We make machine-tending equipment and sell it through dealers to small CNC shops. They keep asking for a six-axis robot arm on a cart, with a parts tray, that can be wheeled to whichever lathe or mill needs loading that week. I want our own arm on it, because a bought one eats the margin and our dealers can't repair it. Plan on 150 cells a year. The dealer's list price has to stay near €60,000, so the build must come in under €30,000.

What it has to do: 931 mm reach to the wrist and 7 kg at the flange, hand included. The parts weigh up to 2 kg and measure up to 80 mm across, with at least five waiting on the tray. With the cart parked alongside, the chuck can be 700 mm in from the cart's side and 1.1 m above the floor. Tray to chuck and back within 10 s, placing to 0.1 mm. On its wheels, arm folded, it must go through a doorway 900 wide and 2100 high, and it must weigh under 350 kg for the dealers' tail lifts. Customers have 230 V single phase (count on 2 kW) and quarter-inch air couplings. Coolant and chips get everywhere. The arm's flange must be ISO 9409-1-31.5-4-M5, so other hands fit. Dealers may drill the floor; they carry M16 anchors. It has to pass ISO 10218 and IEC 60204-1.

You know our shop: sheet metal and machining, with castings and plastics bought in. Nothing longer than 800 mm goes on our mills, and two people put each cell together.

The designer's answer:

**1. What the arm and the floor must carry**

- Shoulder (J2), arm stretched level: 7 kg at 1016 mm gives 70 N m. The links and valve block add about 90 N m, estimated from link masses of 8, 6, 3 and 2 kg. Total: 160 N m.
- Elbow (J3): about 63 N m on the same basis.
- Floor: J2 can push back with 433 N m at its peak. A sudden stop also pushes sideways at J2, 1.16 m up; the anchors' load has to be worked out from both.

**2. Getting the wrist to a chuck 700 mm away**

Links of 450 and 470 mm with a 100 mm elbow offset give 450 + √(470² + 100²) = 931 mm. On an upright column in the middle of the 470 mm wide cart, the wrist gets only about 693 mm past the side at 1.1 m height. Moving the column to the edge would put its weight there too. I lean the arm 15° toward the machine instead. That shifts J2 by 390 × sin 15° = 101 mm, and the wrist reaches about 795 mm past the side. The price is a gravity load on the waist: 160 × sin 15° = 41 N m.

**3. Six drives from three motor sizes**

Strain-wave reducers have hardly any backlash, which 0.1 mm placing needs. Planetary units would cost less, but their play is multiplied by the reach.

| Axis | Needed, N m | Rated, N m | Motor | Ratio | Motor speed at full axis speed |
|---|---|---|---|---|---|
| J1 | 41 | 118 | 1 kW | 120 | 5760 rpm |
| J2 | 160 | 178 | 1 kW | 100 | 5350 rpm |
| J3 | 63 | 76 | 400 W | 80 | 4800 rpm |
| J4 | 6 (as J5, wrist bent square) | 16.2 | 100 W | 80 | 4490 rpm |
| J5 | 6 (7 kg at 85 mm) | 16.2 | 100 W | 80 | 6000 rpm |
| J6 | load's offset | 6.9 | 100 W | 50 | 6000 rpm |

All stay below the motors' 6700 rpm. J2's reducer turns as fast as its motor, though, and greased units of its size 32 are commonly limited to 4800 rpm. Unless the maker allows more, J2 must be held to 288° a second instead of 321°. Each motor has a brake. J2's most loaded screws, twelve M5 on a 100 mm circle, see 433 / 0.05 = 8.7 kN of shear; at 7 kN preload and 0.15 friction they hold 12.6 kN.

**4. Cables through the joints, out of the coolant**

J1 and J4 turn too far for outside cables, so they have hollow reducers, with the motor beside them on a belt. A coaxial motor would block the bore. J2 and J3 have coaxial motors with their reducers on the left, and the harness crosses on the right. About 530 mm of free harness at J1 and 570 mm at J4 keep the twist to 170° / 0.53 m = 321° and 200° / 0.57 m = 351° per metre. Clips on both sides of J1 to J5 keep the flexing away from the plugs. Only the hand's lead crosses joints outside, coiled so that it follows J5 and J6; it is the cable most exposed to chips.

**5. Links: cast, not cut from billet**

The upper arm alone would need a billet of 611 × 176 × 127 mm, about 37 kg. At 150 a year, sand casting in A356 suits the seven large arm pieces. It asks for draft, walls of mostly 4 to 9 mm and 2 mm of stock on machined faces. The upper arm is split lengthwise, so that motor and harness go in from the open side.

Four cover designs are moulded in PC-ABS. Five years spread each tool over 750 covers, or 1500 for the forearm's, which fits both sides. The wrist cover is sintered nylon and needs no tool.

**6. A hand without slides in the chips**

Linear guides at the fingers would collect chips. Each finger hangs on a parallelogram of 50 mm links, turning in dry bushes. A 500 N screw actuator pushes one yoke, which works both 10 mm levers. The jaws open to 88 mm. Force is lowest nearly closed: 250 × 10 × cos 35° / (50 × cos 5°) = 41 N per pad. The screw locks itself, so a power cut doesn't drop the part. The plain rubber pads are glued on. Behind each, the finger has two holes for M3 screws, so that a shaped pad can take its place.

**7. A frame that never needs a big mill**

A welded frame 1000 mm long wouldn't go on our mills for its arm seat. I bolt the cart from laser-cut 6 mm bands, bent 5 mm posts and sawn aluminium members, all with M8 screws in 38 mm squares. Only the riser under the arm is a precision weldment. Its top plate is 300 mm square, and its seat is milled after welding.

**8. Rolling, then standing still**

Four 200 kg castors carry an estimated 292 kg. On an uneven floor a diagonal pair can take nearly all of it, about 146 kg each, and six parts of 2 kg make it 152 kg, too much for 150 kg castors. These sums and the pushes below take the centre of gravity as central; the arm stands at one end and leans to one side, so they must be redone once it is weighed. Under the cart their track would be only 370 mm, so they stand outside its sides, 590 mm apart. Even with the wheels turned inward, they carry it 265 mm from the centre line, and tipping it takes a push of 292 × 9.81 × 0.265 / 1.5 = 506 N at 1.5 m. Under the cart, with 155 mm, 296 N would do. They unpin at the machine.

Straight ahead of their sockets, the jack feet would stand only 126 mm from the centre line. There the weight resists 292 × 9.81 × 0.126 = 361 N m, and a 240 N push at 1.5 m would tip the raised cart. Cranked arms put the feet 229 mm out, as far as the anchors, which makes it 656 N m, or 437 N. J2's 433 N m would use up most of that, so the jacks only lift and lower. The cart comes down 70 mm onto four corner lugs with holes 229 mm from the centre line, and M16 anchors hold it. The arm may run only when anchored, which a safety switch at each lug must enforce, wired in with the emergency stops. How such a switch tells a tightened anchor from a loose one, stands the coolant and gets its lead into the cabinet has to be worked out.

**9. Parts that find their place, coolant that leaves**

The perforated stainless tray falls 15° toward the arm. Screw heads in its 25 mm grid stop the parts in six nests, 100 mm apart. An 80 mm part leaves 20 mm to its neighbour, and a finger with its pad is 10 mm thick at the tip. A pan below catches the drips and drains through a cock.

**10. A dry cabinet, and safe stops**

The door closes on a foam frame, foam strips close the panels' top edges, and the fan blows in filtered air. The air unit, which can leak and drains water, sits in its own bay outside the sealed space. Two contactors in series cut the controller. Area scanners, gates and the machine's own stop plug into four corner sockets; these guards belong to each site and aren't part of the cell. Every panel, post and arm link is earthed.

**Making**

- Castings: machined on the reducer seats, joint faces and threads, then painted.
- Wrist housing and most of the hand: milled aluminium; hardened steel for the yoke, bronze for its slide blocks.
- Bands, deck, panels: laser-cut, outer edges broken, powder coated.
- Tray and pan: stainless 304, passivated.
- Bought: motors, reducers, belts, controller, pendant, switchgear, valves, tool changer, castors.

**Assembly and service**

1. Bolt the lower bands, members and posts; add sockets, castors and jacks.
2. Fit floor pan, controller, wired back plate, upper bands, then deck and riser.
3. Fit seals, panels and door.
4. Set the base on its two pins, then add the shoulder.
5. Build upper arm and elbow on the bench; slide them in from the right.
6. Add forearm, wrist, J6 drive and flange.
7. Pull and clip the harness, tension the belts.
8. Fit tray and pendant; set the zeros with a 4 mm pin, J6's with a gauge. Then close the covers, and fit valves and hand.

The base's rear cover carries no cable and comes straight off. A new J4 belt is slower: the forearm's lines must be unplugged and drawn back.

**Check against the brief**

- Reach 931 mm: met. Chuck at 700 mm: met. The castors, turned along the cart, hold its side 89 mm off the machine, which leaves 795 − 89 = 706 mm.
- 7 kg at the flange: not shown yet, even for holding still. With the load's centre 100 mm ahead of the flange, J2 needs 167 of its rated 178 N m, J3 70 of 76, and J4 and J5 13 of 16.2. J2 and J3 have under a tenth to spare on estimated link masses, so the links must be weighed before release, and lightened if they use it up. Fast moves are to be tested.
- Parts of 80 mm: met, 88 mm. Parts of 2 kg: not met for small, oily ones, to be tested for the rest. Wet pads at 0.3 friction hold 25 N against 20 N of weight, so small, heavy, oily parts need slow moves or shaped pads. That is too little for a moving arm, and a stronger actuator won't fit the hand. That is why the fingers have screw holes behind the glued pads: a pair shaped to carry such a part can replace them, but has to be worked out and tried for each part.
- Five parts waiting: met, six.
- 10 s and 0.1 mm: to be tested.
- Doorway: met, about 780 wide with a castor turned outward, and 1.8 m high with the forearm folded over the tray. Ramps still need care: how steep a ramp the cart can stand on is to be tested, once its centre of gravity is weighed. The castors can hardly go further out, since they already take 89 mm of the spare reach, 795 − 700 = 95 mm.
- Under 350 kg: expected, 292 kg by estimate; to be weighed.
- 230 V: met. 2 kW: met by a limit. The controller could take up to 2 kVA, and a fully loaded outlet and 24 V supply add 0.4 kVA. With 0.1 kVA allowed for the losses of these two, we set it to take no more than 2 − 0.4 − 0.1 = 1.5 kVA, which may lengthen the cycle.
- Air coupling and flange: met, with a quarter-inch plug and four M5 on 31.5 mm. M16 anchors: they fit the lugs' 25 mm holes, but their load is still open. An uneven floor needs shims under the lugs, since the jacks don't carry the running cart.
- ISO 10218: missed as long as the arm can run unanchored. The rest of it, coolant and chips: to be tested. IEC 60204-1: missed. It wants the disconnect's handle at least 0.6 m up, and on the lugs it sits at 577 − 70 = 507 mm; the buttons, at 555 mm, are too low as well. Both must move up, the handle to a place above the door. The rest is to be tested.
- Mills: met; the longest milled piece is 611 mm. Two assemblers: to be tested; the bench-built groups are meant for them.
- Cost: not costed; before release, all parts and labour must be priced and summed against the €30,000. The bolted frame, shared motor sizes, castings and shared forearm cover serve it.

The model that follows still lacks the anchor switches and has the disconnect's handle and the buttons too low; both faults hold up its release.

design.py (build123d, millimetres) builds the pieces and their assembly, and ends with product, the parts list, where each made piece names the folder of its shop programs. Its other words: bodies: what moves as one, the first standing still; joins: how the copies of a body hold; joints: a tree, each at 0 in the pose drawn; loops: pins that close a linkage; couples: gears, screws, belts and cables; cables: drawn only; order: each copy with the way it comes from, and how far; show: about six seconds of the product at work; yearly: how many are made in a year; spec: the ratings, loads, sizes and flows of such a product; drives: what moves each axis; tools: tool points with their payload; tolerances: datums, sizes and fits that matter, by piece. Part 1 of 6:

FILE: design.py
"""Mobile machine-tending cell: a bolted steel cart with a parts tray, a six-axis arm of 931 mm reach and a two-finger gripper."""
import math
from contextlib import contextmanager
from functools import cache

from build123d import *


# ---- Axes of the arm. In each link x is forward, y is left and z is up.
J2_HEIGHT, UPPER_ARM, ELBOW_OFFSET, FOREARM, FLANGE_X = 390, 450, 100, 470, 85
POSE = {"J1": -1, "J2": 20, "J3": 123, "J4": 0, "J5": 35, "J6": 0}
LIMITS = {"J1": (-170, 170), "J2": (-110, 110), "J3": (0, 165), "J4": (-200, 200), "J5": (-120, 120), "J6": (-360, 360)}
ARM_AT, ARM_TILT = (250, 0, 853), 15  # the arm leans toward the machine that it tends

# ---- Screws: pitch, clearance hole, counterbore
PITCH = {3: 0.5, 4: 0.7, 5: 0.8, 6: 1, 8: 1.25, 10: 1.5, 12: 1.75}
CLEAR = {3: 3.4, 4: 4.5, 5: 5.5, 6: 6.6, 8: 9, 10: 11}
CLIP_BAND, CLIP_LEGS, CLIP_REACH = 2.3, 1.8, {6: 11.5, 8: 12.5, 15: 14.5, 18: 16, 20: 17}  # a P-clip's lined band, its two legs, and from its screw to its loop
CLINCH = {4: (5.4, 7.9), 5: (6.4, 8.7)}  # a self-clinching nut's hole and body
SERRATED = (8.4, 15, 0.8)  # a paint-piercing washer: hole, outside, thickness
SINK = {3: 6.5, 4: 8.5, 5: 10.5, 6: 11.5, 8: 15}
LEAD_IN, REGISTER, DRAFT = 0.5, 2, 1.2
EDGE_BREAK, WINDOW_RIM = 0.3, 200  # on the cut edges of the cart's outer sheet pieces, and of their windows with a longer rim than this
SLOPE = math.tan(math.radians(DRAFT))
FIT = 0.02  # comes off the diameter of a spigot
# Each axis is mastered with a 4 mm pin through a pair of reamed holes, which line up with J3 at 90 degrees and the others at 0
MASTER, MASTER_DEEP, MASTER_GUIDE = 4.03, 5, 12  # the hole; its depth in the one link, and its length in the other

# ---- Servo motors by frame size
MOTOR = {
    80: dict(pilot=70, circle=90, screw=6, flange=8, shaft=19, reach=35, key=6, end=6, stator=74, brake=30, encoder=18, plug=12, plug_wide=32),
    60: dict(pilot=50, circle=70, screw=5, flange=7, shaft=14, reach=30, key=5, end=4, stator=62, brake=26, encoder=18, plug=10, plug_wide=24),
    40: dict(pilot=30, circle=46, screw=4, flange=5, shaft=8, reach=22, key=3, end=3, stator=54, brake=26, encoder=18, plug=7, plug_wide=12),
}
COLLAR = 4  # from a motor's flange to its shaft's shoulder
MOTOR_CLIP = (20, -9, -71)  # the small motor's frame has an M4 thread here, ahead of its plug, for a cable clip

# ---- Hat-type strain wave units of J2, J3 and J6
HAT = {
    32: dict(od=142, circle=132, count=12, screw=5, spline=110, spline_circle=100, spline_at=(-16, 0, 16), high=42, teeth=81, motor=80, wall=10, ring=118),
    25: dict(od=110, circle=102, count=12, screw=4, spline=85, spline_circle=77, spline_at=(-16, 0, 16), high=36, teeth=63, motor=60, wall=10, ring=88),
    14: dict(od=70, circle=64, count=8, screw=3, spline=50, spline_circle=44, spline_at=(-18, 18), high=22, teeth=35, motor=40, wall=8, ring=52),
}
RING_CORD = 2

# ---- Hollow strain wave units
HOLLOW = {
    "J1": dict(od=147, flange=11, circle=132, screw=5, body=115, depth=32.5, out=25, tail=39.5, bore=36, shaft=44, face=97, face_circle=72, face_count=12, face_screw=5, hub=54, hub_circle=45, hub_screw=4),
    "J4": dict(od=90, flange=7, circle=81, screw=3, body=70, depth=28.5, out=20, tail=35.5, bore=21, shaft=26, face=54, face_circle=40, face_count=12, face_screw=4, hub=34, hub_circle=27.5, hub_screw=3),
    "J5": dict(od=76, flange=6, circle=68, screw=3, body=60, depth=4.5, out=19, tail=8.5, bore=14, shaft=20, face=50, face_circle=30, face_count=8, face_screw=4, hub=34, hub_circle=27.5, hub_screw=3),
}

# ---- HTD belts by pitch, with the teeth of their two pulleys
HTD = {
    5: dict(wide=15, back=1.17, land=0.57, groove=3.2, tip=0.48, deep=2.2, small=30, large=45, hub=8, cheek=1.5, face=17, motor=80, thick=19),
    3: dict(wide=9, back=0.8, land=0.38, groove=1.9, tip=0.3, deep=1.28, small=30, large=48, hub=7.5, cheek=1.2, face=10.3, motor=40, thick=13),
}
BELTS = {"J1": (5, 94), "J4": (3, 98), "J5": (3, 139)}  # pitch, teeth

# ---- Castings carry this stock on machined faces; moulded covers have these walls, and seats for their screws
STOCK, COVER_WALL, COVER_SEAT = 2, 2.5, 3.5
COVER_ROUND, POCKET_ROUND = 1.5, 0.7  # in the covers' inside corners, and round the floors of their screw pockets
GATE_RELIEF = (7, 0.8)  # a pocket in what a cover seats on takes the vestige of the gate on its rim: diameter, depth
GASKET, GASKET_FITTED, FOAM, FOAM_FITTED = 1, 0.8, 3, 2  # rubber and closed-cell foam, as cut and as squeezed

# ---- Base
BASE_R, BASE_TOP, BASE_WALL = 101.5, 228, 6
FOOT_HALF, FOOT_HIGH, FOOT_TAIL, FOOT_BOLTS = 92, 20, -204, 80
BOX_HALF, BOX_FACE, BOX_TOP, BOX_END = 68, -124, 212, -199
J1_SEAT, BASE_DECK = 215, 201
BOX_WINDOW, BOX_CABLE_WAY = (45, 21, 190), ((-60, -30), (54, 113))  # half width, sill, lintel; y, z
BOX_SCREWS = [(BOX_FACE, y, z) for y in (-58, 58) for z in (40, 127, 200)]
FOOT_TAPS = [(x, FOOT_HALF, 11) for x in (-52, 52)]
FOOT_PINS, J1_MASTER = [(63, y, 0) for y in (-83, 83)], (-60, -60)
PRY_NOTCH = ((-66, -46), 86, 4)  # under each side of the foot: x, inner y, height
BRACKET_SCREWS, BASE_EARTH = [(-104, z) for z in (38, 113, 188)], (-182, -47, FOOT_HIGH)
BASE_CLIP, BASE_CLIP_Y, SHELF_TOP = 20, -50, 78  # size of the harness's clip, and its place on the left wall's bracket
BOARD, BOARD_AT, BOARD_HOLES = (46, 66, 1.6), (-155, 47, 83.5), [(u, v) for u in (-19, 19) for v in (-29.5, 29.5)]
BOARD_PLUGS, BOARD_SPACER, BOARD_FOOT = (13.5, -12), 3, [(BOX_FACE, 55, z) for z in (57, 109)]  # the sockets from the controller and to the brakes, along the rear edge
BRACKET_SHEET, END_PLATE_TOP, END_PLATE_SCREWS = 3, 217, [(y, 40) for y in (-35, 35)]
J1_MOTOR_Z, J1_PLATE = 145.5, 6
HANGER_Y, HANGER_Z, HANGER_X = 53, (172, 184), (-146, -160)
PORT = dict(x=-15, half=54, face=-102, top=136, window=(34, 28, 122), plate=(48, 21, 129))  # the pad on the column's right, for the connector's plate; half width, sill, lintel
PORT_SCREWS = [(PORT["x"] + x, z) for x in (-40.5, 40.5) for z in (34, 116)]
PLUG_AT, AIR_INLETS, BREATHER_AT = (PORT["x"], 62), [(PORT["x"] + x, 109) for x in (-17, 17)], (42, 155)  # x and z on that plate; y and z on the end plate
CONNECTOR = dict(flange=63.5, holes=49.2, rear=52, barrel=14, ring=62, elbow=(46, 0, 56), shell=62, deep=55, clamp=36)  # MIL-DTL-5015, shell 36
J1_BUFFER, STOP_BOLT = (-108, 0, BOX_TOP - 1), 18

# ---- Shoulder, about the point where J1 and J2 cross
SKIRT_R, SKIRT_LOW, FLOOR_TOP, CHEEK_IN = 98, -161, -132, 77
CHEEK = [(108, 87, 55, -92), (119, 84, 51, -89), (129, 76, 42, -75), (137, 62, 32, -49), (141, 48, 24, -28)]  # y, radius, lower radius, lower centre
CHEEK_SCREW_Y, CHEEK_PLUGS, CHEEK_TAPS = 125, [(0, 136, z) for z in (-36, 36)], 19
LUG = dict(inner=27, outer=42, thick=16, top=-108)  # seats of the cable cheek
LUG_SCREWS = [(x, -CHEEK_IN, -119) for x in (-34.5, 34.5)]
CHEEK_HARNESS, CHEEK_CLIP = -104, (20, -72)  # y of the harness; size and z of its clip
CHEEK_SPLIT, CHEEK_BOSSES = 103, [(-51, 51), (51, 51), (-44, -70), (44, -70)]
CHEEK_GATE = (0, -CHEEK_SPLIT, CHEEK[0][3] - CHEEK[0][2])  # at the bottom of the cover's rim
CHEEK_WALL, CHEEK_FOOT = 4, (7, -84)  # the cable cheek's wall; its thickness round the screws, and the top of that foot
DOG_SCREWS = [(100, y, -143) for y in (-20, 20)]
J2_BUFFERS = {"J2 front buffer": (80, 0, FLOOR_TOP - 3), "J2 rear buffer": (-80, 0, FLOOR_TOP - 3)}  # the beam meets each 1.5 degrees past its end of J2
J2_MASTER, SHOULDER_EARTH, SHOULDER_WAY = (-76, -20), (12, -47, FLOOR_TOP - 2), 40
SPARE_TAP, CHEEK_SPOT_Y, EAR_SPOT_Y = -15, 133, 116  # between the reducer's screws, cheek and ear each have a spot-faced thread for a user's cable clip: its angle, and y of the faces

# ---- Upper arm, along z from J2
BARREL_R, BARREL_HALF, ARM_WALL, J2_MOUTH = 87, 75, 5, 124
BEAM_LEFT = [(20, 82, -66, 60, 22), (70, 77, -56, 60, 22), (120, 68, -50, 60, 23), (200, 53, -46, 63, 26), (260, 43, -46, 75, 27), (310, 36, -49, 93, 27), (360, 31, -56, 112, 26), (410, 30, -62, 122, 24), (450, 30, -64, 122, 26)]  # z, front, back, width, facet: its side runs out in the ear's face
BEAM_RIGHT = [(wide, 18) for wide in (64, 67, 72, 81, 90, 98, 104, 104, 102)]  # width, facet
EAR_IN, THROAT_R = 62, 83
EAR_LEFT = [(96, 72), (107, 68), (116, 58), (123, 40)]  # y, radius
EAR_RIGHT = [(92, 60), (101, 57), (108, 48), (112, 30)]
EAR_SCREW_Y, EAR_PLUGS, EAR_PADS = 104, [(0, 119, UPPER_ARM + z) for z in (-30, 30)], 18
ARM_BOSSES, ARM_SCREW_Y = [(-74, -22), (74, -22), (-38.5, 150), (52, 150), (-42, 335), (23, 335)], -25  # x, z
ARM_PINS, PIN_DEEP, PIN_BOSS = [(36, 245), (-37, 260)], 13, 17  # they carry the shear that J1 puts into the joint of the two halves
PIN_COLLAR, COLLAR_ROOM = (11, 2), (11.5, 2.2)  # of a diamond pin: diameter, height
ARM_CLIP, ARM_POST, ARM_EARTH = (18, -33, 215), 40, (-33, 190)  # size, x and z of the harness's clip, and the length of its post
J2_CLIP = (8, -71, 0)  # the same for the J2 motor's cable, on a like post
J3_MASTER, SEAL_WIDE = (-59, -16), 6
J3_BUFFER = (0, 22, UPPER_ARM - THROAT_R - 1)

# ---- Elbow, about J3
ELBOW_HALF, ELBOW_BACK, ELBOW_FRONT, ELBOW_TOP, ELBOW_LOW, ELBOW_R = 60, -51, 160, 157, 45, 68
ELBOW_ROUND, ELBOW_MOUTH, J3_OVERRUN = 17, 104, 1.5  # the stop lies so many degrees past each end of J3
J4_SEAT, J4_MOTOR_ANGLE = 152, 13
ELBOW_WINDOW = ((-26, 126), (92, 138))  # x, z
ELBOW_TAPS = [(x, y, ELBOW_TOP) for x in (-32, 42, 112) for y in (-34, 34)]
ELBOW_TAP_BOSS = (12, 14)  # under each of these threads, to keep it blind: diameter, depth from the top
HOOD_LOW, HOOD_OUT, HOOD_END = 72, -110, 131
HOOD_SCREWS = [(-34, 145), (-36, 82), (112, 82), (82, 148)]
J4_BRACKET_SCREWS = [(x, -ELBOW_HALF, 84) for x in (52, 76)]
NOSE, NOSE_START = (57, 55, 20), 150  # the milled front of the elbow: half width, half height, corner
J4_MASTER, ELBOW_EARTH = (51.5, 25), (4, -ELBOW_HALF, 83)
ELBOW_WALL, ELBOW_CLIP = 9, (18, 72)  # the back wall; size and z of the harness's clip on it

# ---- Forearm, on J4, x from J3
FORE_START, FORE_NECK, FORE_HALF, FORE_HIGH, FORK_ROOT, FORK_GAP = 162, 176, 46, 51, 382, 36
FORE_COVER = [(46, 51, 0), (55, 49.8, 3), (65, 46, 22), (73, 35, 56), (77, 22, 88)]  # y, half height, set back from the neck
FORE_SCREWS = [(x, z) for x in (192, 265, 349, 432) for z in (-42, 42)] + [(FOREARM + 45, 0)]
FORE_GATE = (FORE_SCREWS[5][0], FORE_HALF, FORE_HIGH)  # on the cover's rim, where a boss widens the gasket
FORE_POCKET, TIP_LIP = 7.8, (7.5, 54)  # the screws' pockets; the feather edge of the one at the tip is cut back, so wide and down to this y
J5_PLATE_SCREWS = [(x, z) for x in (-36, 36) for z in (-27, 27)]  # from the motor
VALVE_PLATE, VALVE_SCREWS = 6, [(x, y, FORE_HIGH) for x in (268, 362) for y in (-22, 22)]
VALVE_FEET = [(310, y, FORE_HIGH + VALVE_PLATE) for y in (-66, 44)]
OUTLET_PAD, NECK_FLAT = ((192, 248), (-26, 26), FORE_HIGH + 2), 56.8  # x, y and top of the fittings' pad; the milled flats beside the neck
OUTLETS = [(x, y, OUTLET_PAD[2]) for x, y in ((205, 0), (234, -13), (234, 13))]  # tool cable, two air lines
FORE_WALL, FORE_CLIP, FORE_POST = 8, (15, 207), 30  # size and x of the harness's clip, and its post on the left wall
J6_CLIP, FORE_EARTH, J5_MASTER = (6, 283, -40), (394, -FORE_HALF, 20), 36  # size, x and z of the clip for the J6 cable
TRUNNION, DRIVER_HOLE = dict(flange=64, circle=54, spigot=44, bore=34, lip=2), 48

# ---- Wrist, about the point where J4, J5 and J6 cross
WRIST_R, WRIST_HALF, WRIST_FACE, WRIST_TAIL, TAIL_HALF = 42, 35, 42, -66, 25.5
WRIST_SLOT, J5_BEARING, J6_MASTER = (21.5, 34), (40, 52, 7), (17, 34)
TAIL_TAPER = (-8, 34)  # where the tail begins to narrow, and its half height at the end
J6_PLATE, J6_PLATE_SCREWS, J6_DOWELS = (35, 39, 10), [(y, z) for y in (-28, 28) for z in (-32, 32)], [(-29, 20), (29, -20)]
TAIL_SCREWS, TAIL_SEAL = [(33, y) for y in (-11, 11)], 68  # the gasket reaches so many degrees to each side of the tail
FLANGE_RIM, FLANGE_PILOT, FLANGE_RELIEF = 74, 2.5, (50.5, 1)  # the rim is centred on the outer race, over this depth; the relief clears the hat's diaphragm
ISO_CIRCLE, ISO_SPIGOT, ISO_RECESS, ISO_PIN, ISO_DEEP = 31.5, 40, 20, 5, 6  # ISO 9409-1-31.5-4-M5

# ---- Gripper, x from the wrist's centre; the fingers open along z
ADAPTER_D, ADAPTER_END, CHANGER_D, CHANGER_SPLIT, CHANGER_END = 63, 98, 71, 105, 111
TOOL_CIRCLE, TOOL_RECESS, TOOL_PIN, TOOL_TURN, ADAPTER_GRIP = 50, 31.5, 6, 22.5, 3.5  # ISO 9409-1-50-4-M6 at the changer, turned to clear the flange's screws
CHANGER_CONE, CHANGER_PILOT, CHANGER_PIN = 28, 12, (20, 0)  # between its halves; toward the bracket
BRACKET_END, DISC_X, DISC_R, DISC_IN, DISC_THICK = 121, 146, 22, 29, 4
HAND_START, HAND_STEP, HAND_END, HAND_HALF, HAND_BACK, HAND_FRONT = 124, 200, 245, 21, -24, 6.2
LINK_HALF, LINK_LONG, LINK_ANGLE, LINK_RANGE, LEVER, PIN = 6, 50, 62, (5, 75), 10, 4
DRIVE_PIVOT, IDLER_PIVOT = (220, 16), (236, 8)
LINK_BUSH, SLIDE_BLOCK, YOKE_Y, YOKE_GROOVE = (5.5, 10), (7, 3.8, 6.4), (-13, -6.3), -10.5  # ISO 3547 bush: outside, length; the block along x, y and z
ACTUATOR, HAND_CABLE = dict(side=22, start=140, end=196, y=-9.6, rod=6), -12
HAND_SCREWS = [(x, HAND_FRONT, z) for x in (141, 190) for z in (-16, 16)]
PAD_FACE, PAD_THICK, TIP_X = 40, 6, 289
PAD_SCREWS, PAD_GRIP = (272, 282), 3  # the x of a shaped pad's screws, and the finger's thickness under their heads

# ---- Cart: x along it toward the arm, the door at -y
CART_X, CART_Y, CHAMFER = 500, 235, 55
BAND, BAND_THICK, LOW_BAND, HIGH_BAND, SCREW_SQUARE = 76, 6, 102, 693, 38
DECK_THICK, FLOOR_THICK, POST_THICK, PANEL_THICK = 8, 5, 5, 2
NUT_PLATE, STIFFENER, STIFFENER_Z = (58, 10), (520, 20), (205, 648)  # side and thickness; length and leg
MEMBER_X, MEMBER_TAPS, STRINGER_TAPS, PORT_THREAD = (-195, 0, 195), (-200, -20, 20, 200), (375, 460), 21
POST_FLANGE, POST_WAIST, POST_HOLE, POST_EARTH = 85, 50, 32.5, 207
PANEL_Z, STUD_Z, HINGE_Z = (202, 668), (228, 642), (275, 595)
SIDE_PANEL_X, END_PANEL_Y, DOOR_X, MULLION, MULLION_SCREW = 430, 165, (-427, 193), (27, 33), 280
DOOR_SEAL, DOOR_SEAL_X, DOOR_RIB, PAN_GAP = 8, (-416, -390, 181), (132, 3), 0.2  # the seal's width; both edges of its hinge side, and its far edge; x and thickness of the rib
LOCK_AT, DISCONNECT_AT, OUTLET_AT, OUTLET = (152, 432), (97, 577), (313, 431), (122, 92)
DISCONNECT_SCREWS, DISCONNECT_SHAFT = [(u, v) for u in (-24, 24) for v in (-24, 24)], 6  # they take the switching torque; the shaft is square
RECESS, RECESS_HALF = [(388, 0), (348, 69), (256, 69), (237, 0)], 100  # height and depth of its corners
AIR_BAY, BAY_HALF, BAY_Y = [(474, 0), (474, 85), (255, 85), (235, 0)], 60, -62  # a like trough in the rear panel keeps the air unit out of the cabinet
BUTTON_BOX, BUTTON_HALF = [(632, 0), (618, -92), (560, -92), (536, 0)], 115
BUTTONS = {"Start button": 72, "Stop button": 30, "Key switch": -12, "Emergency stop": -74}
KEY_NOTCH, LOCK_FLATS = (3.2, 13), 16  # IEC 60947-5-1 notch of a 22 mm hole: width, reach; the cam lock's 19 x 16 double D
POCKET_SCREWS = {"recess": (78, (400, 223, 207)), "box": (78, (663, 645, 519)), "bay": (42, (486, 221))}  # y, and each z
SOCKET, TONGUE, SOCKET_PIN = (32, 32), (4, 28, 12, 20), (16, -10)  # depth, half width; from, to, half width, length
CASTOR_OUT, CASTOR_WHEEL, CASTOR_TRAIL, JACK_OUT, JACK_ASIDE, JACK_LIFT = 60, 63, 30, 65, 103, 27
JACK_FOOT, JACK_THREAD_END, JACK_TOP, JACK_RISE, SOCKET_GRIP = 22, 170, 180, 45, 21  # at the end of the rise, the pad's hexagon is 8 below its arm
LUG_THICK, LUG_PACKER, LUG_HOLE = 20, 12, (30, 25)  # on its packer, a lug lies 2 under the raised jack pads and 8 under the lock pins' rings
ENTRY_Z, ENTRY, ENTRY_WALL, SCANNER_Z, SCANNER = 257, 38, 8, 321, (46, 49, 18)
PENDANT = dict(back=100, front=150, y=(-92, 135), z=(588, 858), screen=((-60, 82), (617, 838)), keys=(99, 114))
BRACKET_THICK, PENDANT_SCREWS = 6, [(y, z) for y in (-22, 22) for z in (812, 842)]
RISER_X, RISER_HALF, RISER_THICK, WEDGE_X, WEDGE_HALF, PLATE_THICK = (180, 420), 140, 12, (205, 375), 120, 20
WEDGE_SLOT = (-45, 25, 40, 25)  # a way for a user's lines under the arm: y, height, travel, width
RISER_SCREWS, DECK_CABLE, PLATE_SEAT = (255, 300, 345), (105, 180), (106, 1)  # the arm's seat is milled after welding: half width, depth
PLATE_CLAMPS = [(x, y, PLATE_SEAT[1]) for x in (-150, 50) for y in (-128, 128)]  # holes that hold the plate while its seat is milled
MEMBER_BOLTS, STRINGER_BOLTS = (-100, 100), (260, 340)  # they tie the riser to the frame
MACHINE_CABLE, GLAND_WAYS = 20, [(0, 3, 20), (-7, -14, 6), (7, -14, 6)]  # x, y and size of the holes in the deck gland's insert
RACK_X, RACK_TOP, RACK_Y, RACK_THICK, TRAY_TILT = (-426, 25), 996, 231, 3, 15
TRAY_SCREWS, TRAY_SCREW_Z, TRAY_PITCH, TRAY_HOLE = (30, 237, 444), -15, 25, 6.5
TRAY_PINS = [(column, row) for column in (-3.5, 0.5, 4.5) for row in (2, 3, 6, 7)]  # in pitches from the middle, a pair below each part
RAIL_LOW, RAIL_SCREW_Z, PAN_X, PAN_HALF, PAN_HIGH, PAN_THICK, PAN_SCREW, DRAIN_X = -54, -39, (-35, 474), 222, 17, 1.5, (16, 210), 462
TRAY_LIP, DRAIN_ANGLE, DRAIN_BARB = (460, 14), 60, (26, 0, -15)  # end and depth of the drip lip; way and tip of the cock's barb
BACK_PLATE, DIN_Z, DIN_SCREWS = (-350, 150), (590, 430, 270), (-310, -100, 110)
CONTROLLER = dict(x=(-330, 100), y=(62, 162), high=425)
CONTROLLER_FEET = [(x, y) for x in (-290, 70) for y in (52, 172)]
PANEL_EARTH, DOOR_EARTH, ACCESS_EARTH, LUG_LONG = (-60, 465), (-340, 420), (285, 330), 18
SIDE_EARTH, REAR_EARTH, DECK_EARTH = (300, 330), (70, 440), (95, -100)
AIR_UNIT_AT, AIR_PORTS, AIR_UNIT_SCREWS = (42, 395), (-49, -11, 11, 49), [(y, 360) for y in (-48, 48)]  # its depth in the bay and height; y of its inlet, two branches and outlet
VENTS, FAN_SCREWS, FILTER = [(0, 560), (68, 290)], 52.5, (96, 6)  # y and z of the fan, which blows inward, and of the outlet; side and thickness of a filter mat
# width, height and depth of what clips on the DIN rails; rail and place along it
DEVICES = {"Breaker": (36, 85, 70, 0, [90]), "Noise filter": (60, 100, 60, 0, [20]), "Contactor": (45, 80, 86, 0, [-60, -110]), "Power supply": (60, 125, 115, 0, [-240]),
           "Safety relay": (23, 100, 115, 1, [60]), "PLC": (150, 90, 83, 1, [-80]), "Network switch": (30, 110, 80, 1, [-240]), "Terminal row": (240, 48, 42, 2, [-100]),
           "Safety terminals": (44, 48, 42, 1, [22]), "Supply terminals": (30, 48, 50, 2, [-265]), "Transformer": (80, 90, 100, 2, [80])}
TRANSFORMER_EAR = 53  # from the rail to each of the two screws that carry its weight

X, Y, Z = Vector(1, 0, 0), Vector(0, 1, 0), Vector(0, 0, 1)
UP, DOWN = (Align.CENTER, Align.CENTER, Align.MIN), (Align.CENTER, Align.CENTER, Align.MAX)
CUT = Mode.SUBTRACT


# ==== Features that many pieces share

def point(way, at, u=0, v=0):
    """The point at that coordinate along the axis of way; u and v are the two other coordinates, in order."""
    return Vector(at, u, v) if way.X else Vector(u, at, v) if way.Y else Vector(u, v, at)


def around(centre, way, circle, angles):
    """Points of a bolt circle; angles is a list, or the number of evenly spaced points."""
    angles = [k * 360 / angles for k in range(angles)] if isinstance(angles, int) else angles
    return [Vector(centre) + point(way, 0, circle / 2 * math.cos(math.radians(a)), circle / 2 * math.sin(math.radians(a))) for a in angles]


def quartered(angles):
    return [a + 90 * k for k in range(4) for a in angles]


def spigot(d):
    return d - FIT


def moved(points, step):
    return [Vector(p) + step for p in points]


def seat(at, way):
    """A place whose z points along way."""
    return Location(Plane(Vector(at), x_dir=Y if abs(way.X) > 0.99 else X - way * way.X, z_dir=way))


def boss(points, way, d, long, mode=Mode.ADD):
    with Locations(*[seat(p, way) for p in points]):
        Cylinder(d / 2, long, align=UP, mode=mode)


def drill(points, way, d, depth):
    """Holes into a face that looks along way."""
    boss(points, -way, d, depth, CUT)


def bore(at, way, d, depth):
    """A seat with a lead-in."""
    drill([at], way, d, depth)
    with Locations(seat(at, way)):
        Cone(d / 2, d / 2 + LEAD_IN, LEAD_IN, align=DOWN, mode=CUT)


def tap(points, way, m, depth):
    """Blind threads, drilled three pitches deeper."""
    drill(points, way, m, depth)
    drill(points, way, m - PITCH[m], depth + 3 * PITCH[m])


def spot_tap(points, way, m):
    """Blind threads in a sloping face; the points lie on their spot faces."""
    boss(points, way, m + 3, 10, CUT)
    tap(points, way, m, 2 * m)


def sink(points, way, m, grip, above):
    """Counterbored holes; the points are where the heads bear."""
    drill(points, way, CLEAR[m], grip)
    boss(points, way, SINK[m], above, CUT)


def block(x, y, z, mode=Mode.ADD):
    with Locations((min(x), min(y), min(z))):
        Box(abs(x[1] - x[0]), abs(y[1] - y[0]), abs(z[1] - z[0]), align=Align.MIN, mode=mode)


def across(way, at):
    """The sketch plane square to way, with the coordinates that point() uses."""
    return Plane.YZ.offset(at) if way.X else Plane.XZ.offset(-at) if way.Y else Plane.XY.offset(at)


def prism(sketch, way, start, end, mode=Mode.ADD):
    extrude(across(way, start) * sketch, amount=abs(end - start), dir=point(way, 1 if end > start else -1), mode=mode)


def tapered(sketch, way, start, end, mode=Mode.ADD):
    """A prism that narrows from start to end, with draft."""
    extrude(across(way, start) * sketch, amount=abs(end - start), dir=point(way, 1 if end > start else -1), taper=DRAFT, mode=mode)


def drafted(sketch, way, half, mode=Mode.ADD):
    """Extrudes both ways from a casting's parting, with draft."""
    extrude(across(way, 0) * sketch, amount=half, both=True, taper=DRAFT, mode=mode)


def peg(points, way, d, long, mode=Mode.ADD):
    """A round boss or hole that widens along way, with draft."""
    with Locations(*[seat(p, way) for p in points]):
        Cone(d / 2, d / 2 + long * SLOPE, long, align=UP, mode=mode)


def notch(u, v, du, dv, d):
    """The way to a screw, open toward (du, dv)."""
    span = lambda at, side: (at - d / 2 + 30 * min(side, 0), at + d / 2 + 30 * max(side, 0))
    return panel(span(u, du), span(v, dv), 0.45 * d)


def panel(u, v, r=0):
    """A rectangle between two pairs of coordinates, with round corners."""
    with BuildSketch() as s:
        with Locations((sum(u) / 2, sum(v) / 2)):
            Rectangle(abs(u[1] - u[0]), abs(v[1] - v[0]))
        if r:
            fillet(s.vertices(), r)
    return s.sketch


def outline(*corners):
    """A polygon; a corner with a third number is rounded to that radius."""
    area = sum(a[0] * b[1] - a[1] * b[0] for a, b in zip(corners, corners[1:] + corners[:1]))
    with BuildSketch() as s:
        Polygon(*[c[:2] for c in (corners if area > 0 else corners[::-1])], align=None)
        for c in corners:
            if len(c) > 2:
                fillet(s.vertices().sort_by_distance((*c[:2], 0))[0], c[2])
    return s.sketch


def disc(d):
    with BuildSketch() as s:
        Circle(d / 2)
    return s.sketch


def hexagon(flats):
    with BuildSketch() as s:
        RegularPolygon(flats / 2, 6, major_radius=False)
    return s.sketch


def slots(spots, travel, d, angle=0):
    with BuildSketch() as s:
        with Locations(*spots):
            SlotCenterToCenter(travel, d, rotation=angle)
    return s.sketch


def bent(corners, t, r=None):
    """The section of a bent sheet: one face runs through the corners, and the metal lies to its left."""
    r, ps = r or t, [Vector(*c) for c in corners]
    runs = [(b - a).normalized() for a, b in zip(ps, ps[1:])]
    lefts = [Z.cross(d) for d in runs]
    near, far = [(ps[0].X, ps[0].Y)], [tuple(ps[0] + lefts[0] * t)[:2]]
    for p, a, b, turn in zip(ps[1:], lefts, lefts[1:], (u.cross(v).Z for u, v in zip(runs, runs[1:]))):
        near.append((p.X, p.Y, r + t if turn > 0 else r))
        far.append((*tuple(p + (a + b) * (t / (1 + a.dot(b))))[:2], r if turn > 0 else r + t))
    return outline(*near, (ps[-1].X, ps[-1].Y), tuple(ps[-1] + lefts[-1] * t)[:2], *far[::-1])


def break_edges(sheet, thick, size):
    """Chamfers a sheet piece's outline and windows on both sides; with size 0 it stays as the laser leaves it."""
    broad = [face for face in sheet.faces() if 2 * face.area > thick * face.outer_wire().length]
    rims = [edge for face in broad for wire in face.wires() if wire.length > WINDOW_RIM for edge in wire.edges()]
    if size:
        chamfer([edge for edge in rims if rims.count(edge) == 1], size)


def turned(*profile):
    """Revolves (radius, z) corners about z."""
    revolve(Plane.XZ * outline(*profile), Axis.Z)


def round_room(room, way, r=COVER_ROUND):
    """Rounds the corners of the room inside a moulded cover; its open face looks along way."""
    rim = room.faces().sort_by(Axis((0, 0, 0), way))[-1]
    fillet(room.edges() - rim.edges(), r)


def round_floors(pockets, way, r=POCKET_ROUND):
    """Rounds the floors of a cover's screw pockets, which open along way."""
    fillet(pockets.faces().group_by(Axis((0, 0, 0), way))[0].edges(), r)


def gasket(cover, way, thick=GASKET):
    """Cut to the rim of a cover, which looks along way."""
    with BuildPart() as p:
        extrude(cover.faces().filter_by(Axis((0, 0, 0), way)).sort_by(Axis((0, 0, 0), way))[-1], amount=thick, dir=way)
    return p.part


def guide(at, way, long):
    """A mastering hole from a face that looks along way, with the way in for its pin."""
    drill([at], way, MASTER, MASTER_GUIDE)
    drill([Vector(at) - way * MASTER_GUIDE], way, CLEAR[6], long)


def threads(points, way, m, depth, male=False):
    """The tapped holes of a bought unit, for the product."""
    return [{"male": male, "d": m, "pitch": PITCH.get(m, 1.5), "from": tuple(Vector(p)), "to": tuple(Vector(p) - way * depth)} for p in points]


# ==== Bought drive units. Each lies along z, with its seat on z = 0.

def motor_holes(side, at=(0, 0, 0), way=Z):
    return around(at, way, MOTOR[side]["circle"], quartered([45]))


def motor_length(side):
    return sum(MOTOR[side][part] for part in ("stator", "brake", "encoder"))


def motor_section(side):
    """The square frame, with its corners cleared for the screws."""
    m = MOTOR[side]
    with BuildSketch() as s:
        Rectangle(side, side)
        with PolarLocations(m["circle"] / 2 + (side / 2 - m["screw"] - 0.5) * math.sqrt(2), 4, start_angle=45, rotate=False):
            RectangleRounded(side, side, m["screw"], mode=CUT)
    return s.sketch


def make_motor_stator(side):
    m = MOTOR[side]
    with BuildPart() as p:
        prism(panel((-side / 2, side / 2), (-side / 2, side / 2), 2), Z, -m["flange"], 0)
        prism(motor_section(side), Z, -m["stator"], -m["flange"])
        boss([(0, 0, 0)], Z, m["pilot"] - FIT, 2.5)
        drill([(0, 0, -14)], Z, 0.5 * side + 1, m["stator"] - 20)  # air gap
        drill([(0, 0, 3)], Z, m["shaft"] + 4.1, 20)
        drill([(0, 0, 0)], Z, m["shaft"] + 0.1, m["stator"])
        holes = motor_holes(side)
        drill(holes[::2], Z, CLEAR[m["screw"]], m["flange"])
        drill(holes[1::2], Z, m["screw"] if side == 40 else CLEAR[m["screw"]], m["flange"])  # the small motor has two threads
    return p.part


def make_motor_rotor(side):
    m = MOTOR[side]
    with BuildPart() as p:
        drill_from = -m["stator"] - m["brake"] - 8
        boss([(0, 0, drill_from)], Z, m["shaft"] - FIT, m["reach"] - drill_from)
        boss([(0, 0, COLLAR)], -Z, m["shaft"] + 4, 20)
        boss([(0, 0, -14.2)], -Z, 0.5 * side, m["stator"] - 20.4)  # magnets
        block((0, m["shaft"] / 2 + 0.4 * m["key"]), (-m["key"] / 2, m["key"] / 2), (COLLAR, m["reach"] - 2))
        drill([(0, 0, m["reach"])], Z, m["end"], 16)
    return p.part


def make_motor_brake(side):
    m = MOTOR[side]
    with BuildPart() as p:
        prism(motor_section(side), Z, -m["stator"] - m["brake"], -m["stator"])
        drill([(0, 0, -m["stator"])], Z, m["shaft"] + 0.6, m["brake"])
        if side == 40:
            drill([MOTOR_CLIP], X, 4, 7)
    return p.part


def motor_plug(side, way):
    """The middle of a face of the plug, where the one cable for power, brake and encoder enters."""
    m = MOTOR[side]
    return Vector(side / 2 + m["plug"] / 2 * (1 + way.X), m["plug_wide"] / 2 * way.Y, 9.5 - motor_length(side) + 7.5 * way.Z)


def make_motor_encoder(side):
    m, end = MOTOR[side], -motor_length(side)
    with BuildPart() as p:
        prism(motor_section(side), Z, end, end + m["encoder"])
        prism(panel((side / 2 - 2, side / 2 + m["plug"]), (-m["plug_wide"] / 2, m["plug_wide"] / 2), 1.5), Z, end + 2, end + m["encoder"] - 1)  # keyed plug
        drill([(0, 0, end + m["encoder"])], Z, m["shaft"] + 0.6, 9)
    return p.part


def keyed_bore(side, start, end):
    """With a DIN 6885 keyway, JS9: both its flanks bear on the key, so the drive reverses without play."""
    m = MOTOR[side]
    boss([(0, 0, start)], Z, m["shaft"], end - start, CUT)
    block((0, m["shaft"] / 2 + 0.4 * m["key"] + 0.2), (-m["key"] / 2, m["key"] / 2), (start, end), CUT)


def spline_holes(size, at=(0, 0, 0), way=Z):
    return around(at, way, HAT[size]["spline_circle"], quartered(HAT[size]["spline_at"]))


def race_holes(size, at, way=Z):
    return around(at, way, HAT[size]["circle"], HAT[size]["count"])


def make_circular_spline(size):
    """With the inner race of the crossed roller bearing."""
    h = HAT[size]
    with BuildPart() as p:
        Cylinder(spigot(h["spline"]) / 2, h["high"] - 1.2, align=UP)
        chamfer(p.edges().filter_by(GeomType.CIRCLE), LEAD_IN)
        drill([(0, 0, 0)], -Z, h["teeth"] + 1, h["high"])
        drill(spline_holes(size), -Z, h["screw"], 3 * h["screw"])
    return p.part


def make_flexspline(size):
    """The hat, with the outer race."""
    h = HAT[size]
    top, r, race, ring = h["high"], h["teeth"] / 2, h["spline"] / 2 + 0.05, (h["ring"] + RING_CORD) / 2
    out, low = spigot(h["od"]) / 2, 0.4 * h["high"]
    with BuildPart() as p:
        turned((r - 0.6, 1), (r + 0.3, 1), (r + 0.3, top - 1), (race, top - 1), (race, low), (out, low), (out, top - LEAD_IN), (out - LEAD_IN, top),
               (ring + 1.3, top), (ring + 1.3, top - 1.6), (ring - 1.3, top - 1.6), (ring - 1.3, top), (r - 0.6, top))
        drill(race_holes(size, (0, 0, top)), Z, h["screw"], 3 * h["screw"])
    return p.part


def make_wave_generator(size):
    """The Oldham coupling between its hub and its cam is not drawn."""
    h = HAT[size]
    m = MOTOR[h["motor"]]
    start, end = COLLAR - h["wall"], m["reach"] - h["wall"] + 0.2
    with BuildPart() as p:
        boss([(0, 0, 1)], Z, h["teeth"] - 1.4, 0.3 * h["high"])
        boss([(0, 0, start)], Z, m["shaft"] + 10, end - start)
        keyed_bore(h["motor"], start, end)
    return p.part


def flange_holes(joint, at, way=Z):
    return around(at, way, HOLLOW[joint]["circle"], 12)


def face_holes(joint, at, way=Z):
    return around(at, way, HOLLOW[joint]["face_circle"], HOLLOW[joint]["face_count"])


def hub_holes(joint, at, way=Z):
    return around(at, way, HOLLOW[joint]["hub_circle"], 6)


def make_reducer_housing(joint):
    h = HOLLOW[joint]
    with BuildPart() as p:
        boss([(0, 0, -h["depth"])], Z, spigot(h["body"]), h["depth"] + h["out"] - 4)
        chamfer(p.edges().filter_by(GeomType.CIRCLE), 0.8)
        boss([(0, 0, 0)], Z, h["od"], h["flange"])
        drill(flange_holes(joint, (0, 0, 0)), -Z, CLEAR[h["screw"]], h["flange"])
        boss([(0, 0, 2)], Z, h["face"] + 0.1, h["out"], CUT)
        Hole(h["shaft"] / 2 + 0.05)
    return p.part


def make_reducer_output(joint):
    h = HOLLOW[joint]
    with BuildPart() as p:
        boss([(0, 0, 2.1)], Z, h["face"] - FIT, h["out"] - 2.1)
        chamfer(p.edges().filter_by(GeomType.CIRCLE), LEAD_IN)
        drill(face_holes(joint, (0, 0, h["out"])), Z, h["face_screw"], 2.5 * h["face_screw"])
        Hole(h["shaft"] / 2 + 0.2)
    return p.part


def make_reducer_input(joint):
    h = HOLLOW[joint]
    with BuildPart() as p:
        boss([(0, 0, -h["tail"])], Z, h["shaft"], h["tail"] + h["out"] - 1)
        boss([(0, 0, -h["tail"])], Z, h["hub"] - FIT, h["tail"] - h["depth"] - 0.1)
        drill(hub_holes(joint, (0, 0, -h["tail"])), -Z, h["hub_screw"], h["tail"] - h["depth"])
        Hole(h["bore"] / 2)
    return p.part


def make_cable_tube(joint):
    """Lines a reducer's spinning bore; its flange is shut in under the link."""
    h = HOLLOW[joint]
    r, way, long = h["bore"] / 2 - 0.5, h["bore"] / 2 - 1.5, h["out"] + h["tail"] + HTD[BELTS[joint][0]]["thick"] + 3
    with BuildPart() as p:
        turned((way, -long), (r, -long), (r, 0), (tube_flange(joint) / 2 - 0.05, 0), (tube_flange(joint) / 2 - 0.05, REGISTER), (way, REGISTER))
    return p.part


def tube_flange(joint):
    return HOLLOW[joint]["shaft"] + 6


def pitch_radius(pitch, wheel):
    return HTD[pitch][wheel] * pitch / (2 * math.pi)


@cache
def pulley_section(pitch, wheel):
    """HTD: round-bottomed grooves that flare into rounded tips."""
    b = HTD[pitch]
    r = pitch_radius(pitch, wheel) - b["land"]
    with BuildSketch() as s:
        Circle(r)
        with PolarLocations(r - b["deep"] + b["groove"] / 2, b[wheel]):
            Circle(b["groove"] / 2, mode=CUT)
        fillet([v for v in s.vertices() if Vector(v).length > r - 0.01], b["tip"])
    return s.sketch


def belt_middle(pitch):
    """From a motor's flange to the middle of its belt."""
    return COLLAR + HTD[pitch]["hub"] + HTD[pitch]["cheek"] + HTD[pitch]["face"] / 2


def make_motor_pulley(pitch):
    b = HTD[pitch]
    r, m = pitch_radius(pitch, "small") - b["land"], MOTOR[b["motor"]]
    with BuildPart() as p:
        prism(pulley_section(pitch, "small"), Z, b["hub"] + b["cheek"], b["hub"] + b["cheek"] + b["face"])
        boss([(0, 0, b["hub"]), (0, 0, b["hub"] + b["cheek"] + b["face"])], Z, 2 * r + pitch - 1.2, b["cheek"])
        boss([(0, 0, 0)], Z, m["shaft"] + 14, b["hub"])
        keyed_bore(b["motor"], 0, 40)
        boss([(0, 0, b["hub"] / 2)], X, 4, m["shaft"] / 2 + 8, CUT)  # set screw, on the key
    return p.part


def make_driven_pulley(pitch):
    """Centred on a hollow reducer's input end, which lies on z = 0."""
    b, joint = HTD[pitch], "J1" if pitch == 5 else "J4"
    h, top = HOLLOW[joint], b["thick"] - REGISTER
    with BuildPart() as p:
        prism(pulley_section(pitch, "large"), Z, -REGISTER, top)
        bore((0, 0, -REGISTER), -Z, h["hub"], REGISTER)
        drill([(0, 0, top)], Z, h["hub"] + 1, top - pulley_web(pitch))
        drill(hub_holes(joint, (0, 0, top)), Z, CLEAR[h["hub_screw"]], top)
        Hole(h["bore"] / 2)
    return p.part


def pulley_web(pitch):
    return 10 if pitch == 5 else 6.5


def belt_span(joint):
    """The distance between the pulleys at which the belt is tight, and the angle of its runs."""
    pitch, teeth = BELTS[joint]
    r1, r2, span = pitch_radius(pitch, "small"), pitch_radius(pitch, "large"), 100
    for _ in range(8):
        a = math.asin((r1 - r2) / span)
        span = (pitch * teeth - r1 * (math.pi + 2 * a) - r2 * (math.pi - 2 * a)) / (2 * math.cos(a))
    return span, a


def belt_point(joint, s, h):
    """The point s along the loop from the top of the motor's pulley, h outside the pitch line."""
    pitch, (span, a) = BELTS[joint][0], belt_span(joint)
    r1, r2, run = pitch_radius(pitch, "small"), pitch_radius(pitch, "large"), span * math.cos(a)
    wrap = r2 * (math.pi - 2 * a)
    if s < run:
        return (r1 + h) * math.sin(a) + s * math.cos(a), (r1 + h) * math.cos(a) - s * math.sin(a)
    if s < run + wrap:
        t = math.pi / 2 - a - (s - run) / r2
        return span + (r2 + h) * math.cos(t), (r2 + h) * math.sin(t)
    if (s := s - run - wrap) < run:
        return span + (r2 + h) * math.sin(a) - s * math.cos(a), -(r2 + h) * math.cos(a) - s * math.sin(a)
    t = a - math.pi / 2 - (s - run) / r1
    return (r1 + h) * math.cos(t), (r1 + h) * math.sin(t)


def make_belt(joint):
    pitch, teeth = BELTS[joint]
    b, (span, _) = HTD[pitch], belt_span(joint)
    tooth = [(-0.31, 0), (-0.27, 0.55), (-0.11, 0.9), (0.11, 0.9), (0.27, 0.55), (0.31, 0)]  # the round HTD tooth, in pitches and depths
    inside = [belt_point(joint, (k + 0.5 + u) * pitch, -b["land"] - v * b["deep"]) for k in range(teeth) for u, v in tooth]
    with BuildPart() as p:
        prism(Rot(Z=90) * pear(pitch_radius(pitch, "small") + b["back"], pitch_radius(pitch, "large") + b["back"], -span), Z, -b["wide"] / 2, b["wide"] / 2)
        prism(outline(*inside), Z, -b["wide"], b["wide"], CUT)
    return p.part


def pear(r, low_r, low):
    """Two circles and their tangents; the second lies below the first."""
    s = (r - low_r) / -low
    c = math.sqrt(1 - s * s)
    with BuildSketch() as k:
        with BuildLine():
            ThreePointArc((r * c, -r * s), (0, r), (-r * c, -r * s))
            Line((-r * c, -r * s), (-low_r * c, low - low_r * s))
            ThreePointArc((-low_r * c, low - low_r * s), (0, low - low_r), (low_r * c, low - low_r * s))
            Line((low_r * c, low - low_r * s), (r * c, -r * s))
        make_face()
    return k.sketch


# ==== Base and J1

J1_MOTOR_X = -belt_span("J1")[0]
J1_FACE = J1_SEAT + HOLLOW["J1"]["out"] - J2_HEIGHT  # the reducer's output, in the shoulder
FOOT_SCREWS = [(x, y, FOOT_HIGH) for x in (-FOOT_BOLTS, FOOT_BOLTS) for y in (-FOOT_BOLTS, FOOT_BOLTS)]
HANGER_SCREWS = [(BOX_FACE, y, z) for y in (-HANGER_Y, HANGER_Y) for z in HANGER_Z]
COVER_SILL, END_FACE = FOOT_HIGH + FOAM_FITTED, BOX_END - BRACKET_SHEET
BASE_CLIP_AT = (PLUG_AT[0] - CLIP_REACH[BASE_CLIP], BASE_CLIP_Y)
LEFT_WALL = Pos(0, BOX_HALF, FOOT_HIGH) * Rot(X=DRAFT) * Pos(Z=-FOOT_HIGH)  # the drafted left wall of the box


def base_plan(inset, back):
    """The round column with its rear box."""
    with BuildSketch() as s:
        Circle(BASE_R - inset)
        add(panel((back, 0), (inset - BOX_HALF, BOX_HALF - inset), 4))
        fillet(s.vertices().filter_by_position(Axis.X, -95, -40), 10 + inset)
    return s.sketch


def port_panel(half, low, high, r):
    return panel((PORT["x"] - half, PORT["x"] + half), (low, high), r)


@cache
def base_outside():
    h, tail = FOOT_HALF, BOX_HALF + 3
    with BuildPart() as p:
        with BuildSketch(Plane.XY.offset(-STOCK)):
            add(outline((h, -h, 8), (h, h, 8), (-h, h, 8), (-h, tail, 8), (FOOT_TAIL - STOCK, tail, 7), (FOOT_TAIL - STOCK, -tail, 7), (-h, -tail, 8), (-h, -h, 8)))
            Circle(BASE_R + 1.5)
        extrude(amount=FOOT_HIGH + STOCK, taper=DRAFT)
        extrude(Plane.XY.offset(FOOT_HIGH) * base_plan(0, BOX_FACE - 6), amount=BOX_TOP - FOOT_HIGH, taper=DRAFT)
        rim = BASE_R - (BOX_TOP - FOOT_HIGH) * SLOPE
        with Locations((0, 0, BOX_TOP)):
            Cone(rim, rim - 0.4, BASE_TOP + STOCK - BOX_TOP, align=UP)
        tapered(port_panel(PORT["half"], PORT["face"] - 4.4, -50, 6), Z, -STOCK, PORT["top"])
    return p.part


@cache
def base_room(start=-30):
    with BuildPart() as p:
        spread = (FOOT_HIGH - start) * SLOPE
        extrude(Plane.XY.offset(start) * base_plan(BASE_WALL - spread, BOX_FACE + 9), amount=BASE_DECK - start, taper=DRAFT)
        fillet(p.faces().sort_by(Axis.Z)[-1].edges(), 3)
        prism(port_panel(PORT["half"] - 8.5, PORT["face"] + BASE_WALL, -30, 3), Z, FOOT_HIGH + 2, PORT["top"] - BASE_WALL)
        boss([J1_BUFFER], -Z, 21, 20.5, CUT)
        boss([(0, 0, BASE_DECK - 1)], Z, HOLLOW["J1"]["body"] - 2 * STOCK, 60)
        boss([(0, 0, J1_SEAT + STOCK)], Z, HOLLOW["J1"]["od"] + 6 - 2 * STOCK, 43)
    return p.part

def make_base():
    half, sill, lintel = BOX_WINDOW
    with BuildPart() as p:
        add(base_outside())
        add(base_room(), mode=CUT)
        block((FOOT_TAIL, 150), (-150, 150), (0, BASE_TOP), Mode.INTERSECT)
        drill([(0, 0, BASE_TOP)], Z, HOLLOW["J1"]["od"] + 6, BASE_TOP - J1_SEAT)
        bore((0, 0, J1_SEAT), Z, HOLLOW["J1"]["body"], 20)
        drill(flange_holes("J1", (0, 0, J1_SEAT)), Z, 5, J1_SEAT - BASE_DECK)
        drill([(*J1_MASTER, BASE_TOP)], Z, MASTER, MASTER_DEEP)
        drill(FOOT_SCREWS, Z, CLEAR[8], FOOT_HIGH)
        tap(FOOT_TAPS, Y, 4, 6.5)
        drill(FOOT_PINS, -Z, 8.03, PIN_DEEP)
        drill(FOOT_PINS[1:], -Z, *COLLAR_ROOM)
        for side in (-1, 1):
            prism(panel(PRY_NOTCH[0], (side * PRY_NOTCH[1], side * 110), 3.5), Z, 0, PRY_NOTCH[2], CUT)
        boss([J1_BUFFER], Z, STOP_BOLT + 1, 3, CUT)
        tap([J1_BUFFER], Z, 10, 14.5)
        tap([BASE_EARTH], Z, 5, 11)
        block((BOX_FACE - 10, BOX_FACE), (-80, 80), (FOOT_HIGH, BASE_TOP), CUT)
        prism(panel((-half, half), (sill, lintel), 11), X, BOX_FACE, BOX_FACE + 16, CUT)
        prism(panel(*BOX_CABLE_WAY, 6.5), X, BOX_FACE, BOX_FACE + 16, CUT)
        tap(BOX_SCREWS, -X, 4, 7.5)
        drill(BOARD_FOOT, -X, 4, 14)
        drill(HANGER_SCREWS, -X, 5, 14)
        drill([(x, BOX_HALF, z) for x, z in BRACKET_SCREWS], Y, 4.8, 12)
        block((-80, 80), (PORT["face"] - 10, PORT["face"]), (0, BASE_TOP), CUT)
        prism(port_panel(*PORT["window"], 6.5), Y, PORT["face"], PORT["face"] + 10, CUT)
        drill(upright(PORT_SCREWS, PORT["face"]), -Y, 4, BASE_WALL)
    return p.part


def box_section(inset, low):
    half = BOX_HALF - 2 - inset
    return outline((-half, low), (half, low), (half, BOX_TOP - inset, 7 - inset), (-half, BOX_TOP - inset, 7 - inset))


def box_notches(d):
    return [notch(y, z, math.copysign(1, y), z > BOX_TOP - 20, d) for _, y, z in BOX_SCREWS]


@cache
def base_cover_room():
    with BuildPart() as p:
        tapered(box_section(3, 10), X, BOX_FACE + 1, BOX_END + 3)
        for channel in box_notches(17.5):
            tapered(channel, X, BOX_END, BOX_FACE + 2, CUT)
        round_room(p, X)
    return p.part


def connector_holes(at=(0, 0, 0), way=Z):
    return around(at, way, CONNECTOR["holes"] * math.sqrt(2), quartered([45]))


@cache
def make_base_cover():
    """No lead or hose ends on it, so it comes off freely."""
    with BuildPart() as p:
        tapered(box_section(0, FOOT_HIGH - 2), X, BOX_FACE, BOX_END)
        fillet(p.faces().sort_by(Axis.X)[0].edges().filter_by_position(Axis.Z, FOOT_HIGH + 5, BOX_TOP), 4)
        block((BOX_END - 1, BOX_FACE), (-80, 80), (0, COVER_SILL), CUT)
        add(base_cover_room(), mode=CUT)
        with BuildPart(mode=CUT) as pockets:
            for channel in box_notches(12):
                tapered(channel, X, BOX_END - 1, BOX_FACE - COVER_SEAT)
            round_floors(pockets, -X)
        drill(BOX_SCREWS, X, CLEAR[4], COVER_SEAT)
        end_holes(BOX_END)
    return p.part


def end_holes(x):
    drill(on_band([BREATHER_AT], x), -X, PANEL_PARTS["Breather"][0] + 0.4, 3)
    drill(on_band(END_PLATE_SCREWS, x), -X, CLEAR[4], 3)


def make_box_end_plate():
    """It takes the breather; a driver reaches the cover's screws through it."""
    with BuildPart() as p:
        prism(panel((-BOX_HALF, BOX_HALF), (COVER_SILL, END_PLATE_TOP), 4), X, END_FACE, BOX_END)
        drill([(BOX_END, y, z) for _, y, z in BOX_SCREWS], X, 8, BRACKET_SHEET)
        end_holes(END_FACE)
    return p.part


def make_box_gasket():
    return gasket(make_base_cover(), X)


def make_sill_seal():
    return gasket(make_base_cover(), -Z, FOAM)


def make_connector_plate():
    """It carries the machine connector and the air inlets, and stays on the base when the cover is off."""
    face = PORT["face"]
    with BuildPart() as p:
        prism(port_panel(*PORT["plate"], 4), Y, face - BRACKET_SHEET, face)
        drill(upright([PLUG_AT], face), Y, CONNECTOR["rear"] + 1, BRACKET_SHEET)
        drill(upright(AIR_INLETS, face), Y, PANEL_PARTS["Air bulkhead"][0] + 0.4, BRACKET_SHEET)
        drill(connector_holes(*upright([PLUG_AT], face), Y) + upright(PORT_SCREWS, face), Y, CLEAR[4], BRACKET_SHEET)
    return p.part


def make_connector_gasket():
    face = PORT["face"]
    with BuildPart() as p:
        prism(port_panel(*PORT["plate"], 4) - port_panel(*PORT["window"], 6.5), Y, face - GASKET, face)
        drill(upright(PORT_SCREWS, face), Y, CLEAR[4], GASKET)
    return p.part


def make_machine_connector():
    """The socket with its right-angle plug, drawn mated."""
    c = CONNECTOR
    half, mouth = c["flange"] / 2, Vector(c["elbow"])
    with BuildPart() as p:
        prism(panel((-half, half), (-half, half), 5), Z, 0, 4)
        turned((0, -c["barrel"]), (c["rear"] / 2, -c["barrel"]), (c["rear"] / 2, 0), (28, 0), (28, 11), (c["ring"] / 2, 11), (c["ring"] / 2, 32, 2), (25, 32), (25, mouth.Z + 18, 10), (0, mouth.Z + 18))
        boss([mouth], -X, MACHINE_CABLE + 12, mouth.X)
        drill(connector_holes((0, 0, 4)), Z, CLEAR[4], 4)
    return p.part


def make_connector_backshell():
    """Behind the machine connector: the wires run straight back through it, and are made up into the harness and the leads of J1 and the brake board."""
    c = CONNECTOR
    half, room, way, end = c["shell"] / 2, c["rear"] / 2 + 0.1, c["clamp"] / 2, -c["deep"]
    with BuildPart() as p:
        prism(panel((-half, half), (-half, half), 3) - disc(2 * room), Z, -9, 0)
        turned((room, -9), (room + 2, -9), (room + 2, end + 20), (way + 3, end + 10), (way + 3, end), (way, end, 1), (way, end + 10), (room, end + 21))
        drill(connector_holes(), Z, 4, 9)
    return p.part


def make_motor_hanger():
    """Holds the J1 motor's plate on the base; its seat is on x = 0, the plate on z = 0."""
    low = J1_MOTOR_Z + J1_PLATE
    with BuildPart() as p:
        prism(outline((0, 0), (0, 39), (-8, 39), (-8, 10, 4), (-43, 10), (-43, 0)), Y, -6, 6)
        drill([(0, 0, z - low) for z in HANGER_Z], X, CLEAR[5], 8)
        drill([(x - BOX_FACE, 0, 0) for x in HANGER_X], -Z, 5, 10)
    return p.part


def make_j1_motor_plate():
    front, back = J1_MOTOR_X + 42, J1_MOTOR_X - 42
    with BuildPart() as p:
        step = BOX_FACE - 5
        prism(outline((front, -42, 4), (front, 42, 4), (step, 42, 3), (step, 61, 3), (back, 61, 4), (back, -61, 4), (step, -61, 3), (step, -42, 3)), Z, 0, J1_PLATE)
        drill([(J1_MOTOR_X, 0, J1_PLATE)], Z, MOTOR[80]["pilot"] + 0.3, J1_PLATE)
        drill(motor_holes(80, (J1_MOTOR_X, 0, J1_PLATE)), Z, 6, J1_PLATE)
        prism(slots([(x, y) for x in HANGER_X for y in (-HANGER_Y, HANGER_Y)], 3, 6), Z, 0, J1_PLATE, CUT)  # to tighten the belt
    return p.part


def board_holes(y):
    return [(BOARD_AT[0] + u, y, BOARD_AT[2] + v) for u, v in BOARD_HOLES]


def make_board_plate():
    """Holds the brake board beside the J1 motor, under the cover."""
    x, y, z = BOARD_AT
    back = y - BOARD_SPACER - BRACKET_SHEET
    with BuildPart() as p:
        prism(bent([(x - BOARD[0] / 2, back), (BOX_FACE, back), (BOX_FACE, 60)], BRACKET_SHEET), Z, z - BOARD[1] / 2, z + BOARD[1] / 2)
        drill(BOARD_FOOT, X, CLEAR[4], BRACKET_SHEET)
        drill(board_holes(back), -Y, 3, BRACKET_SHEET)
    return p.part


def make_harness_bracket():
    """On the left wall; its shelf holds the harness and the air hoses, low down and clear of the belt."""
    wall, (x, y), t, bend = -BASE_WALL, BASE_CLIP_AT, BRACKET_SHEET, SHELF_TOP - 16
    with BuildPart() as p:
        prism(outline((-110, 30, 3), (x + 11, 30, 3), (x + 11, bend), (-98, bend, 3), (-98, 195, 3), (-110, 195, 3)), Y, wall - t, wall)
        prism(bent([(wall, bend), (wall, SHELF_TOP), (y - 9, SHELF_TOP)], t), X, x - 17, x + 11)
        drill([(u, wall, v) for u, v in BRACKET_SCREWS], Y, 4, t)
        drill([(x, y, SHELF_TOP)], Z, 4, t)
    return p.part


def make_brake_board():
    with BuildPart() as p:
        prism(panel((-BOARD[0] / 2, BOARD[0] / 2), (-BOARD[1] / 2, BOARD[1] / 2)), Z, 0, BOARD[2])
        drill([(u, v, 0) for u, v in BOARD_HOLES], -Z, 3.2, BOARD[2])
    return p.part


# ==== Shoulder and J2

J2_SPLINE = BARREL_HALF - REGISTER
J2_SEAT = J2_SPLINE + HAT[32]["high"]


def cheek_rim(inset=0):
    """The outline where the right cheek is split; it carries the draft of both halves."""
    _, r, low_r, low = CHEEK[0]
    return pear(r + 0.3 - inset, low_r + 0.3 - inset, low)


@cache
def cheek(inset=0, start=CHEEK_IN, side=1):
    """A cheek's pear-shaped, domed body."""
    rows = [across(Y, side * (y - inset * k / 4)) * pear(r - inset, low_r - inset, low) for k, (y, r, low_r, low) in enumerate(CHEEK)]
    with BuildPart() as p:
        loft([across(Y, side * start) * cheek_rim(inset), rows[0]])
        loft(rows)
    return p.part


@cache
def shoulder_outside():
    low, top = SKIRT_LOW - STOCK - 2, CHEEK[-1][0]
    with BuildPart() as side:
        add(cheek(0, CHEEK_IN - 5))
        prism(pear(*CHEEK[-1][1:]), Y, top, top + 4)
        drafted(panel((CHEEK_IN - STOCK - 2, top + STOCK + 1), (-160, 100)), X, 100, Mode.INTERSECT)
    with BuildPart() as p:
        drafted(outline((-110, low), (110, low), (110, -104), (CHEEK_IN - 4, -104), (46, FLOOR_TOP, 20), (-110, FLOOR_TOP)), X, 110)  # the floor rises to the cheek
        with BuildPart(mode=Mode.INTERSECT):
            boss([(0, 0, low - 1)], Z, 2 * SKIRT_R, 80)
        tapered(panel((-29.5, 29.5), (-152.5, -135)), X, 70, DOG_SCREWS[0][0] + STOCK)
        drafted(panel((-CHEEK_IN - STOCK - 1, LUG["thick"] - CHEEK_IN), (FLOOR_TOP - 5, LUG["top"])), X, LUG["outer"])
        add(side.part)
    return p.part
